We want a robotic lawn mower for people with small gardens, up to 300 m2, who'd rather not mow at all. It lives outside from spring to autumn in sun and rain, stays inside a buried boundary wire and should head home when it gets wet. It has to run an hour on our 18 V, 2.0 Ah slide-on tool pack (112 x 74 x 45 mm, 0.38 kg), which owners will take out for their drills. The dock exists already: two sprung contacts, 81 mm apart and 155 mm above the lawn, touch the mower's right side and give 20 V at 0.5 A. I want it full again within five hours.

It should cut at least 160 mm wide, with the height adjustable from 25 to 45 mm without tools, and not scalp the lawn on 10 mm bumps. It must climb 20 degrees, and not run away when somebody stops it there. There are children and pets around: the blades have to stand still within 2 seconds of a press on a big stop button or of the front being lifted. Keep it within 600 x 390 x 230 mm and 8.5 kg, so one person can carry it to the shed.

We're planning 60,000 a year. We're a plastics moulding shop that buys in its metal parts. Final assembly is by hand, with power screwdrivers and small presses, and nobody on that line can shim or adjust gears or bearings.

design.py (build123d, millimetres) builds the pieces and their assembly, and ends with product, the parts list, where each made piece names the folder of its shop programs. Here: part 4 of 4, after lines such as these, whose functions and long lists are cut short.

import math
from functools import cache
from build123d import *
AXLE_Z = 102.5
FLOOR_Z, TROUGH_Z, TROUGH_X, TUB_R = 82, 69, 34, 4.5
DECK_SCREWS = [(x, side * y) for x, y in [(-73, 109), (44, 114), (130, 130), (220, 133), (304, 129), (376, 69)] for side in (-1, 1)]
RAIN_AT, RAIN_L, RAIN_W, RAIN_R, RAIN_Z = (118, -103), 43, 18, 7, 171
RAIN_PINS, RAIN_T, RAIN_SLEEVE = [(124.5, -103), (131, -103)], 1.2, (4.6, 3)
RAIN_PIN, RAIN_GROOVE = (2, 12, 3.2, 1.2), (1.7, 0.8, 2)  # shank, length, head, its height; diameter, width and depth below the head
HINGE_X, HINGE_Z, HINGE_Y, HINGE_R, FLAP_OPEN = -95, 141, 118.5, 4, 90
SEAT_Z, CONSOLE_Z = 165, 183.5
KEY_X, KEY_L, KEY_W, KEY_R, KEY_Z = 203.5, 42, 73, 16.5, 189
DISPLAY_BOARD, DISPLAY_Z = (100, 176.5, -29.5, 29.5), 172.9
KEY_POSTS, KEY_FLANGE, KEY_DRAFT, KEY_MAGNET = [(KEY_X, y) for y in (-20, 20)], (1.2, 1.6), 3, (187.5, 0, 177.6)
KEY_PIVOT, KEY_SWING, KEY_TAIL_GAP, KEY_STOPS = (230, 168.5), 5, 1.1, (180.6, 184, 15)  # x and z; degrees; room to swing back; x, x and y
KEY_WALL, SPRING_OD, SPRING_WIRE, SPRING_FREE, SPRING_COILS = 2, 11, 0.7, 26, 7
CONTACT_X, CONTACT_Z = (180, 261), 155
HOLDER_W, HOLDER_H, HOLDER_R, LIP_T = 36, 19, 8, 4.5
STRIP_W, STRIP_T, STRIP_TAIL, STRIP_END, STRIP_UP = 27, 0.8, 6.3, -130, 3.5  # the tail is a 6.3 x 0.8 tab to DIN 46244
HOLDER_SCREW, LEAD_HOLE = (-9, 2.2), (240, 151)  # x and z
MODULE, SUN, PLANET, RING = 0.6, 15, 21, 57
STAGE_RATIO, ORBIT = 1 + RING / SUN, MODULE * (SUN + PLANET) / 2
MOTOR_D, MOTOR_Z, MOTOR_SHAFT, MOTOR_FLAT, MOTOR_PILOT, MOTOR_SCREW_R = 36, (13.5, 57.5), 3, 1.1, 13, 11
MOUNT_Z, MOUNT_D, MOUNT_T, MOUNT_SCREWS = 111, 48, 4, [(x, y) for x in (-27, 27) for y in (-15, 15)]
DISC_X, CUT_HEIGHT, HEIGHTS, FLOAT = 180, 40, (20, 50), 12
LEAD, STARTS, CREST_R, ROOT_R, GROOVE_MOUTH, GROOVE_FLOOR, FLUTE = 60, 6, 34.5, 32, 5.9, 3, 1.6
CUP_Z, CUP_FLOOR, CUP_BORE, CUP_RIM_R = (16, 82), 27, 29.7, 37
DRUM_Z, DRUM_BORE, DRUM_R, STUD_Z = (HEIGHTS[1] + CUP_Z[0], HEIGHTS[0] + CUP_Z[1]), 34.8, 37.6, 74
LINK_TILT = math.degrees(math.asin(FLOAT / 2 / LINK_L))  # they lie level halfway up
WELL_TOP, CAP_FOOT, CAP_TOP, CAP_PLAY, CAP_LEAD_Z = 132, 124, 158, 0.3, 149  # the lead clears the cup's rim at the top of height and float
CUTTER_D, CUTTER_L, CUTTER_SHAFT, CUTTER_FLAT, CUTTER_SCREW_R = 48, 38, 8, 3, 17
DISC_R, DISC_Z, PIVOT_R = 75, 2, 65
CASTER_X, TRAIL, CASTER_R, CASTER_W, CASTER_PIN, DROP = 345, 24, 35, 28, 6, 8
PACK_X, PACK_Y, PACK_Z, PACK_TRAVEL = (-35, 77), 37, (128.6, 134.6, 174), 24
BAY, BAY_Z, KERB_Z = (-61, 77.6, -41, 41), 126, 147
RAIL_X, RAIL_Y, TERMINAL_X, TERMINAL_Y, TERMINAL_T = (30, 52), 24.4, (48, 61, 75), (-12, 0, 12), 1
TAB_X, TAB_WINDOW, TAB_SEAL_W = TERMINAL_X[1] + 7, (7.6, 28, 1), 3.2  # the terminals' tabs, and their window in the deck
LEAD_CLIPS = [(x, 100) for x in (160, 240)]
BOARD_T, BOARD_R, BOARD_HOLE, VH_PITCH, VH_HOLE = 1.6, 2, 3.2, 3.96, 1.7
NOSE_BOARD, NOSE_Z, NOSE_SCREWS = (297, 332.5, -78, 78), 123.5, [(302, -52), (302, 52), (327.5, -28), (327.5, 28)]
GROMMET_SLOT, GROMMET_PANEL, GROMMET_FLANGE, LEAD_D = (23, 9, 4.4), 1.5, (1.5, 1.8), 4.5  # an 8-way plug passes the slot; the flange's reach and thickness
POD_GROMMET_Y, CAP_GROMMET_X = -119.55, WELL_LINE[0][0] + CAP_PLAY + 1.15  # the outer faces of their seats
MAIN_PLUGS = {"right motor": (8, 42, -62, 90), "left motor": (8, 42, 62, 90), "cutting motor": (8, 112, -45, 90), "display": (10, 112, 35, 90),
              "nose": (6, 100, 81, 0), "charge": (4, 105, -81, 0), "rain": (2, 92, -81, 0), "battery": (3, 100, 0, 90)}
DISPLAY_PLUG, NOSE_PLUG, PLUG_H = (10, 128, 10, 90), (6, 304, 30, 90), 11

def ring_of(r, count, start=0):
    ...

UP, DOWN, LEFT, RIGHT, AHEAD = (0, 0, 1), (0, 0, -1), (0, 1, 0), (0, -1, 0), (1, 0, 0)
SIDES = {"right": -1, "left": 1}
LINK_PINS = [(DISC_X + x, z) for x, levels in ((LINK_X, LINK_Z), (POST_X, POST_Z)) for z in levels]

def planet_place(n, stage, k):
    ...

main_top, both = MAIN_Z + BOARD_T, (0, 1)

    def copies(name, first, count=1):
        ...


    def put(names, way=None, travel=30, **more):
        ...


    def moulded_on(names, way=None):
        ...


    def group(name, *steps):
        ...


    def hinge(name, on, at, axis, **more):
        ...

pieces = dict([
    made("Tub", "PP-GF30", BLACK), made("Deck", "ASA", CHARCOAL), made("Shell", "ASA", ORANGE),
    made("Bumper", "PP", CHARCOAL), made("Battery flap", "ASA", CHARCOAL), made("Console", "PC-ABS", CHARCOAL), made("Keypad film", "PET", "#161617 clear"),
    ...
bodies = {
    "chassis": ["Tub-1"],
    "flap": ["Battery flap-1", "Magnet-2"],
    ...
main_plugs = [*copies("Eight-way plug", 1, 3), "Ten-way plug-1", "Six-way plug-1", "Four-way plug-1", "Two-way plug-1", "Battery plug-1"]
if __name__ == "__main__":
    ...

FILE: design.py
    joins = [
        *[[pin, "Tub-1", "press"] for pin in copies("Hinge pin", 1, 2)],
        *[[pin, seat, "press"] for pin, seat in zip(copies("Link pin", 1, 4), ["Height drum-1"] * 2 + ["Link post-1"] * 2)],
        ["Magnet-1", "Deck-1", "glue"], ["Magnet-2", "Battery flap-1", "glue"], ["Sensor magnet-1", "Stop key-1", "glue"],
        ["Caster stem-1", "Caster fork-1", "stake"], ["Stem circlip-1", "Caster stem-1", "clamp"],
        *[[f"Receptacle-{k}", f"Charging strip-{k}", "clamp"] for k in (1, 2)],
        ["Magnet clip-1", "Caster stem-1", "snap"], ["Battery pack-1", "Battery holder-1", "snap"],
        ["Keypad film-1", "Console-1", "glue"], ["Rain cap-1", "Deck-1", "glue"], ["Vent membrane-1", "Deck-1", "glue"],
        *[["Rain cap-1", pin, "overmould"] for pin in copies("Rain pin", 1, 2)],
        *[[f"Contact holder-{k}", f"Charging strip-{k}", "overmould"] for k in (1, 2)],
        *[["Battery holder-1", blade, "overmould"] for blade in copies("Battery terminal", 1, 3)],
        *[[nut, "Blade disc-1", "press"] for nut in copies("Blade insert", 1, 3)],  # knurled, and sunk in hot
        # threadlocker on the screws that turn with the disc
        *[[f"Blade screw-{k}", f"Blade insert-{k}", "glue"] for k in (1, 2, 3)],
        ["Cutter screw-4", "Cutting motor shaft-1", "glue"], *[[screw, "Disc hub-1", "glue"] for screw in copies("Cutter screw", 5, 3)],
        # only the header is soldered: the lead's plug, drawn in one with it, pulls out
        *[[plug, "Main board-1", "solder"] for plug in main_plugs],
        ["Ten-way plug-2", "Display board-1", "solder"], ["Six-way plug-2", "Nose board-1", "solder"],
        ["Tilt switch-1", "Main board-1", "solder"],
    ]
    pivots = [(x, 0, z) for x, z in LINK_PINS]
    joints = [
        hinge("flap", "chassis", (HINGE_X, 0, HINGE_Z), RIGHT, range=[0, FLAP_OPEN], holds_by="hand"),  # two magnets keep it shut, its weight open
        hinge("stop key", "chassis", (KEY_PIVOT[0], 0, KEY_PIVOT[1]), RIGHT, range=[0, KEY_SWING]),
        hinge("float", "chassis", pivots[2], LEFT, moves="lower link", range=[0, 2 * LINK_TILT], holds_by="load"),
        hinge("drum", "lower link", pivots[0], LEFT), hinge("upper link", "chassis", pivots[3], LEFT),
        {"name": "cutting height", "type": "screw", "on": "drum", "moves": "cup", "at": [DISC_X, 0, STUD_Z], "axis": UP, "pitch": LEAD,
         "range": [(h - CUT_HEIGHT) * 360 / LEAD for h in HEIGHTS], "holds_by": ["Detent leaf-1", "Motor cup-1"]},
        hinge("disc", "cup", (DISC_X, 0, CUT_HEIGHT), UP),
        *[hinge(f"blade {k}", "disc", (DISC_X + x, y, CUT_HEIGHT), UP) for k, (x, y) in enumerate(ring_of(PIVOT_R, 3), 1)],
        # the caster swivels without end
        {"name": "caster", "type": "turn-slide", "on": "chassis", "moves": "caster", "at": [CASTER_X, 0, FLOOR_Z],
         "axis": UP, "range": {"slide": [-DROP, 0], "turn": [-180, 180]}, "lifted": True},
        hinge("caster wheel", "caster", (CASTER_X - TRAIL, 0, CASTER_R), LEFT),
    ]
    couples, drives, gearmotors, wheel_steps = [], [], [], []
    for n, (name, side) in enumerate(SIDES.items()):
        def own(*names):
            return [f"{piece}-{n + 1}" for piece in names]

        inward, outward, centre = (0, -side, 0), (0, side, 0), (0, side * MOUNT_Z, AXLE_Z)
        turning = [f"{name} rotor", f"{name} carrier 1", f"{name} carrier 2", f"{name} wheel"]
        suns = [*own("Pinion"), *copies("Sun carrier", 2 * n + 1, 2), *own("Output carrier")]
        planets = [copies("Quiet planet", 3 * n + 1, 3), copies("Planet", 6 * n + 1, 3), copies("Planet", 6 * n + 4, 3)]
        pins = [copies("Planet pin", 9 * n + 3 * stage + 1, 3) for stage in range(3)]
        bodies[turning[3]] = own("Output shaft", "Output carrier", "Pilot pin", "Inner bearing inner ring",
                                 "Outer bearing inner ring", "Wheel bush", "Wheel", "Tyre", "Wheel cover", "Wheel washer", "Wheel screw") + pins[2]
        bodies.update({turning[0]: own("Wheel motor shaft", "Pinion"), turning[1]: [suns[1], *pins[0]], turning[2]: [suns[2], *pins[1]]})
        joints += [hinge(body, "chassis", centre, LEFT) for body in turning[::-1]]
        for stage in (2, 1, 0):
            carrier = turning[stage + 1]
            couples.append({"follows": turning[stage], "drive": carrier, "ratio": STAGE_RATIO, "between": [suns[stage], planets[stage][0]], "planet": True})
            for k, (gear_name, pin) in enumerate(zip(planets[stage], pins[stage])):
                body = f"{name} planet {stage + 1}{'abc'[k]}"
                bodies[body] = [gear_name]
                joints.append(hinge(body, carrier, planet_place(n, stage, k).position, LEFT))
                couples.append({"follows": body, "drive": carrier, "ratio": -RING / PLANET, "between": [gear_name, *own("Ring gear")], "planet": True})
                joins.append([pin, suns[stage + 1], "press"])
        joins += [[*own(a, b), how] for a, b, how in (
            ("Wheel screw", "Output shaft", "glue"),  # threadlocker
            ("Pinion", "Wheel motor shaft", "glue"), ("Pilot pin", "Output shaft", "press"),
            ("Lip seal", "Bearing housing", "press"), ("Wheel", "Wheel bush", "overmould"), ("Tyre", "Wheel", "overmould"), ("Wheel cover", "Wheel", "snap"),
            ("Inner bearing inner ring", "Output shaft", "press"), ("Outer bearing inner ring", "Output shaft", "press"))]
        # the three stages give 110.6 to 1 and pass on 72% of the power; the peak is the motor's own, which the current limit holds back
        drives.append({"joint": turning[3], "by": own("Wheel motor", "Wheel motor shaft"), "rated": 2.2, "peak": 4.4, "speed": 179})
        # both bearings are pressed on to the bare shaft by their inner rings; the set then slips into the housing
        spindle = group(f"{name} spindle", put(own("Output shaft")), put(own("Pilot pin"), inward, 15),
                        put(own("Outer bearing outer ring", "Outer bearing inner ring"), outward, 45),
                        put(own("Inner bearing outer ring", "Inner bearing inner ring"), inward, 45))
        gearmotors += [group(
            f"{name} gearmotor", put(own("Bearing housing")), put(own("Lip seal"), inward, 45),
            spindle, put(f"@{name} spindle", inward, 75), put(own("Bore circlip"), inward, 55),
            put(own("Ring gear"), inward, 30),
            *[step for stage in (2, 1, 0) for step in (group(f"{name} stage {stage + 1}", put(suns[stage + 1]), put(pins[stage], inward, 10)),
                                                       put(f"@{name} stage {stage + 1}", inward, 45), put(planets[stage], inward, 35))],
            put(own("Thrust washer"), inward, 10),
            group(f"{name} motor", put(own("Wheel motor", "Wheel motor shaft")), put(own("Motor plate"), outward, 15),
                  put(copies("Motor screw", 2 * n + 1, 2), outward, 15), put(own("Pinion"), outward, 10)),
            put(f"@{name} motor", inward, 15), put(copies("Tie screw", 4 * n + 1, 4), inward, 95), put(own("Mount ring"), inward, 105)),
            put(f"@{name} gearmotor", outward, 115), put(copies("Unit screw", 4 * n + 5, 4), outward, 20)]
        wheel_steps += [group(f"{name} tyred wheel", put(own("Wheel bush")), moulded_on(own("Wheel"), outward), moulded_on(own("Tyre"))),
                        put(f"@{name} tyred wheel", outward, 40), put(own("Wheel washer"), outward, 20),
                        put(own("Wheel screw"), outward, 30), put(own("Wheel cover"), outward, 20)]
    drives.append({"joint": "disc", "by": ["Cutting motor-1", "Cutting motor shaft-1"], "rated": 0.09, "peak": 0.14, "speed": 15600})

    order = [
        put("Tub-1"), *gearmotors,
        group("cutting unit", put("Height drum-1"), put(copies("Detent leaf", 1, 3), UP, 15), put(copies("Leaf screw", 1, 3), UP, 25),
              group("cup with motor", put("Motor cup-1"), put(["Cutting motor-1", "Cutting motor shaft-1"], UP, 85),
                    put(copies("Cutter screw", 1, 3), DOWN, 25),
                    put("Disc hub-1", DOWN, 25), put("Hub washer-1", DOWN, 10), put("Cutter screw-4", DOWN, 15)),
              put("@cup with motor", UP, 75, lead=LEAD, at=[DISC_X, 0, STUD_Z]),
              put(copies("Float link", 1, 2), AHEAD, 20), put(copies("Link pin", 1, 2), RIGHT, 55), put(copies("Link clip", 1, 2), UP, 12),
              put("Link post-1", AHEAD, 40), put(copies("Link pin", 3, 2), RIGHT, 55), put(copies("Link clip", 3, 2), UP, 12)),
        put("@cutting unit", UP, 100), put(copies("Unit screw", 17, 3), DOWN, 20),
        group("capped lead", put("Well cap-1"), put("Grommet-2", (-1, 0, 0), 10), put("Cap ring-1", DOWN, 12)),
        put("@capped lead", UP, 20), put(copies("Unit screw", 13, 4), UP, 30), put("Cable tie-2", in_place="tied"),
        group("caster unit", put("Caster fork-1"), put("Caster stem-1", UP, 20),
              put("Caster wheel-1", DOWN, 50), put("Caster pin-1", RIGHT, 55), put("Pin clip-1", (-1, 0, 0), 12),
              put("Caster sleeve-1", UP, 45), put("Stem circlip-1", UP, 15),
              group("lift magnet", put("Magnet clip-1"), put("Sensor magnet-2", DOWN, 15)), put("@lift magnet", UP, 10)),
        put("@caster unit", DOWN, 50), put(copies("Unit screw", 20, 2), DOWN, 20),
        group("nose electronics", put("Nose board-1"), put("Six-way plug-2", UP, 10)), put("@nose electronics", UP, 40),
        group("main electronics", put("Main board-1"), put([*main_plugs, "Tilt switch-1"], UP, 10)),
        put("@main electronics", UP, 50),
        put(copies("Small screw", 11, 10), UP, 55), put("Rim seal-1", UP, 10), put("Drain ring-1", UP, 10),
        group("deck unit", put("Deck-1"), put("Grommet-1", RIGHT, 25), put("Cable tie-1", in_place="tied"),
              put("Magnet-1", UP, 10), put("Vent membrane-1", UP, 10), put("Terminal gasket-1", UP, 60),
              group("terminal block", put(copies("Battery terminal", 1, 3)), moulded_on("Battery holder-1", UP)),
              put("@terminal block", UP, 70), put(copies("Small screw", 7, 4), UP, 60),
              group("rain sensor", put(copies("Rain pin", 1, 2)), moulded_on("Rain cap-1", DOWN)), put("@rain sensor", UP, 20),
              put("Console gasket-1", UP, 25), put(copies("Key spring", 1, 2), UP, 25),
              group("key", put("Stop key-1"), put("Sensor magnet-1", DOWN, 15)), put("@key", UP, 20),
              group("console unit", put("Console-1"), put("Keypad film-1", UP, 10),
                    group("display", put("Display board-1"), put("Ten-way plug-2", DOWN, 10)), put("@display", DOWN, 20),
                    put(copies("Display screw", 1, 4), DOWN, 20)),
              put("@console unit", UP, 35), put(copies("Small screw", 1, 4), DOWN, 55)),
        put("@deck unit", UP, 50), put(copies("Rim screw", 1, len(DECK_SCREWS) - 1), DOWN, 30),
        put("Bumper-1", DOWN, 30), put(copies("Unit screw", 1, 4), DOWN, 25), put("Shell-1", UP, 160), put(copies("Shell screw", 1, 4), DOWN, 100),
        group("contacts", put("Contact carrier-1"),
              *[step for k in (1, 2) for step in (group(f"contact {k}", put(f"Charging strip-{k}"), moulded_on(f"Contact holder-{k}", LEFT)),
                                                  put(f"@contact {k}", RIGHT, 25))], put(copies("Small screw", 5, 2), LEFT, 30),
              put(copies("Receptacle", 1, 2), LEFT, 20)),
        put("@contacts", RIGHT, 55), put("Pod screw-1", DOWN, 105),
        put("Blade shield-1", DOWN, 30), put(copies("Small screw", 21, 3), DOWN, 30),
        group("disc unit", put("Blade disc-1"), put(copies("Blade insert", 1, 3), DOWN, 12),
              put(copies("Blade", 1, 3), DOWN, 10), put(copies("Blade screw", 1, 3), DOWN, 15)),
        put("@disc unit", DOWN, 20), put(copies("Cutter screw", 5, 3), DOWN, 20),
        put("Battery pack-1", path=[[-PACK_TRAVEL, 0, 0], [0, 0, 65]]),
        group("flap unit", put("Battery flap-1"), put("Magnet-2", DOWN, 20)),
        put("@flap unit", UP, 60), put("Hinge pin-1", RIGHT, 30), put("Hinge pin-2", LEFT, 30),
        *wheel_steps,
    ]

    def cable(d, finish, *points):
        """Points are (place, direction) on the chassis, or (body, place, direction)."""
        return {"d": d, "finish": finish, "through": [[p[0] if len(p) == 3 else "chassis", list(p[-2]), list(p[-1])] for p in points]}

    def into(name, shift=(0, 0)):
        return (MAIN_PLUGS[name][1] + shift[0], MAIN_PLUGS[name][2] + shift[1], main_top + PLUG_H), DOWN

    BACK, tail_z = (-1, 0, 0), CONTACT_Z - LIP_T / 2 - STRIP_T / 2
    # Rails
    #   CELLS 18 V (21 when full), 3.9 A peak: pack, terminals, 1 mm2 wires, VH plug, 7 A fuse on the main board
    #   VBAT  CELLS behind the main switch, a 50 A FET: the power key or the dock turns it on, the processor holds it. Off, the pack gives under 0.1 mA.
    #   DOCK  20 V 0.5 A: charging strips, receptacles, 4-way plug, 1 A fuse, diode and a step-up charger that takes CELLS to 20.9 V.
    #         It charges unless the processor pauses it, so it also wakes a flat pack.
    #   +5V   0.6 A: step-down converter on VBAT; feeds the motors' Hall sensors and the 3.3 V regulator
    #   +3V3  0.4 A: processor, Wi-Fi, tilt sensor, display board and nose board
    # Loads and inputs
    #   Wheel motors and cutting motor: a DRV8313 bridge (2.5 A) each, sine-commutated; its comparator holds the current, also at a jam,
    #   to 0.63 A at a wheel, for its rated torque, and to 2.5 A at the blades. On the level the processor lowers the wheels' limit further.
    #   An 8-core lead carries three phases, 5 V, ground and three Hall signals. There are no holding brakes.
    #   Blade brake: three FETs and 1 ohm resistors beside the bridge short the windings whenever the bridges are off: 3.8 A, at rest in 1.2 s.
    #   Wheel brakes: the same with 2.2 ohm resistors beside each wheel's plug, so that a stopped mower only creeps down a slope.
    #   Stop key: two Hall switches on the display board, by its 10-way lead. Lift: two Hall switches on the nose board, by its 6-way lead.
    #   One of each pair tells the processor. The other clears a latch (the key at once, a lift after 0.2 s), which turns all bridges off
    #   and the brakes on, whatever the processor does; only the start key sets it again.
    #   Tilt: a ball switch on the main board, in series with the lift's and behind the same 0.2 s, keeps the latch cleared from 70 degrees on,
    #   because the caster slides in again when the mower lies on its back.
    #   Field means run, so a lost magnet, wire or plug stops the mower. A switch sees one pole only; it closes by 4.4 mT and opens by 0.2.
    #   Key: 6 mT up, none after 3 of its 5 degrees. Caster: 8 mT on the lawn, none after 6 of its 8 mm. Beyond that the field is reversed.
    #   Boundary coils: amplifier on the nose board, same lead. Rain pins: two wires and a 2-way plug. Pack thermistor: the middle terminal.
    # The deck's leads are long enough to raise it by 120 and unplug them. Wires are soldered to the pack's tabs and the rain pins, and sleeved.
    def slack(side, z, reach):
        return ((150, side * 66, z), AHEAD), ((reach, side * 80, z), (0, side, 0)), ((150, side * 94, z), BACK)

    motor_top, sheath_end = CUT_HEIGHT + CUP_FLOOR + CUTTER_L, (LEAD_HOLE[0], POD_GROMMET_Y - 8, LEAD_HOLE[1])
    cables = [
        *[cable(LEAD_D, "black rubber", ((MOTOR_D / 2, side * (MOTOR_Z[0] + 6), AXLE_Z), AHEAD), ((39, side * 33, 114), (0.3, side, 0.7)),
                ((42, side * 48, 122), (0, side, 0)), into(f"{name} motor")) for name, side in SIDES.items()],
        # a loose turn under the cap takes up the cup's half turn and its 42 of travel
        cable(LEAD_D, "black rubber", ("cup", (DISC_X + 12, 0, motor_top), UP), ("cup", (DISC_X + 12, 13, motor_top + 19), (-0.3, 1, 0.5)),
              ((DISC_X - 6, 22, 131), (-1, -0.1, 0.25)), ((DISC_X - 21, 0, 135), (0, -1, 0.2)), ((DISC_X, -21, 140), (1, 0, 0.15)),
              ((DISC_X + 21, 0, 144), (0, 1, 0.1)), ((DISC_X + 2, 17, CAP_LEAD_Z), (-1, -0.2, 0)), ((DISC_X + CAP_GROMMET_X + 9, 0, CAP_LEAD_Z), BACK),
              ((DISC_X + CAP_GROMMET_X - 7, 0, CAP_LEAD_Z), BACK), ((113, -24, 142), (-0.2, -1, -0.4)), into("cutting motor")),
        cable(4, "light grey plastic", ((*DISPLAY_PLUG[1:3], DISPLAY_Z - PLUG_H), DOWN), ((127, 32, 144), LEFT), *slack(1, 143, 230),
              ((118, 64, 132), (-0.3, -1, -0.3)), into("display")),
        cable(4, "white plastic", ((*NOSE_PLUG[1:3], NOSE_Z + BOARD_T + PLUG_H), UP), ((301, 52, 150), (-0.3, 1, 0)), ((278, 90, 114), (-0.7, 0.5, -1)),
              *[((*at, FLOOR_Z + 8), BACK) for at in LEAD_CLIPS[::-1]], ((128, 98, 110), (-0.6, -0.1, 1)), ((112, 88, 125), (-1, -0.6, 0)), into("nose")),
        *[cable(2, colour, ((TAB_X, y, BAY_Z - 11), DOWN), ((77, y, 108), AHEAD), ((91 + y / 5, -26, 115), RIGHT), ((112, -63, 118 + y / 5), (1, -0.3, 0)),
                *slack(-1, 118 + y / 5, 220), ((122, -72, 126 + y / 5), (-1, 1, 0.2)), ((99, -22, 127 + y / 5), LEFT), into("battery", (0, y / 3)))
          for y, colour in zip(TERMINAL_Y, ("red plastic", "yellow plastic", "black plastic"))],
        # the charging lead's two cores part in the pod; their loops let the carrier come out far enough to pull the receptacles off
        *[cable(1.6, colour, ((x + way * STRIP_TAIL / 2, STRIP_END + 2, tail_z + 0.35), (way, 0, 0)), ((x + way * 16, STRIP_END + 1, tail_z + 5), UP),
                ((x + way * 6, STRIP_END, tail_z + 10), (-way, 0, 0)), ((sheath_end[0] + way * 10, STRIP_END - 4, tail_z + 6), (-way, 0, -0.6)),
                ((sheath_end[0] + way, *sheath_end[1:]), LEFT))
          for x, way, colour in zip(CONTACT_X, (-1, 1), ("red plastic", "black plastic"))],
        cable(LEAD_D, "black rubber", (sheath_end, LEFT), ((LEAD_HOLE[0], -113, LEAD_HOLE[1]), LEFT), ((272, -84, 146), (0.5, 1, -0.1)),
              ((250, -62, 143), BACK), ((150, -68, 142), BACK), ((117, -79, 136), (-1, -0.2, -0.6)), into("charge")),
        *[cable(1.2, "blue plastic", ((*at, RAIN_Z - RAIN_PIN[1]), DOWN), ((150, -106, 134 + way), AHEAD), ((215, -98, 132 + way), LEFT),
                ((150, -90, 132 + way), BACK), ((104, -89, 128 + way), BACK), into("rain", (way * 1.25, 0))) for at, way in zip(RAIN_PINS, (-1, 1))],
    ]

    product = {
        "name": "Robotic lawn mower", "yearly": 60000, "pieces": pieces, "bodies": bodies,
        "joins": joins, "joints": joints, "couples": couples, "drives": drives,
        "loops": [{"between": ["upper link", "drum"], "at": pivots[1], "axis": LEFT}],
        "stops": [{"joint": "flap", "at": 0, "between": ["Battery flap-1", "Deck-1"]},
                  {"joint": "flap", "at": FLAP_OPEN, "between": ["Battery flap-1", "Tub-1"]},
                  {"joint": "stop key", "at": 0, "between": ["Stop key-1", "Console-1"]},
                  {"joint": "stop key", "at": KEY_SWING, "between": ["Stop key-1", "Deck-1"]},
                  {"joint": "float", "at": 0, "between": ["Height drum-1", "Tub-1"]},
                  {"joint": "float", "at": 2 * LINK_TILT, "between": ["Height drum-1", "Well cap-1"]},
                  *[{"joint": "cutting height", "at": (h - CUT_HEIGHT) * 360 / LEAD, "between": [copy, "Height drum-1"]}
                    for h, copy in zip(HEIGHTS, ("Motor cup-1", "Blade shield-1"))],
                  {"joint": "caster.slide", "at": 0, "between": ["Caster stem-1", "Caster sleeve-1"]},
                  {"joint": "caster.slide", "at": -DROP, "between": ["Stem circlip-1", "Caster sleeve-1"]}],
        "springs": [{"copy": f"Key spring-{k}", "from": ["chassis", [*at, SEAT_Z]], "to": ["stop key", [*at, KEY_Z - KEY_WALL]]}
                    for k, at in enumerate(KEY_POSTS, 1)],
        "bends": [[leaf_name, "Motor cup-1"] for leaf_name in copies("Detent leaf", 1, 3)],
        "rolls": {"along": AHEAD, "wheels": [["right wheel", "Tyre-1"], ["left wheel", "Tyre-2"], ["caster wheel", "Caster wheel-1"]]},
        "tools": [{"on": "Blade disc-1", "at": [DISC_X, 0, CUT_HEIGHT], "payload_kg": 0}],
        "cables": cables, "order": order,
        "show": [{"move": {"cutting height": -60}, "seconds": 0.8}, {"move": {"disc": 2880, "roll": 450}, "seconds": 2.4, "steady": True},
                 {"move": {"disc": 4320, "roll": 250, "caster.turn": 180, "float": 12}, "seconds": 1.2, "steady": True},
                 {"move": {"stop key": KEY_SWING, "float": 0}, "seconds": 0.4}, {"move": {"stop key": 0, "flap": 70}, "seconds": 1.2}],
        "spec": {"size": [540, 350, 200], "grams": 7500, "volts": 18, "watts": 32, "run_hours": 1,
                 "work": [{"drive": "stop key", "by": "finger", "out": "stop key", "travel": KEY_SWING}]},
    }
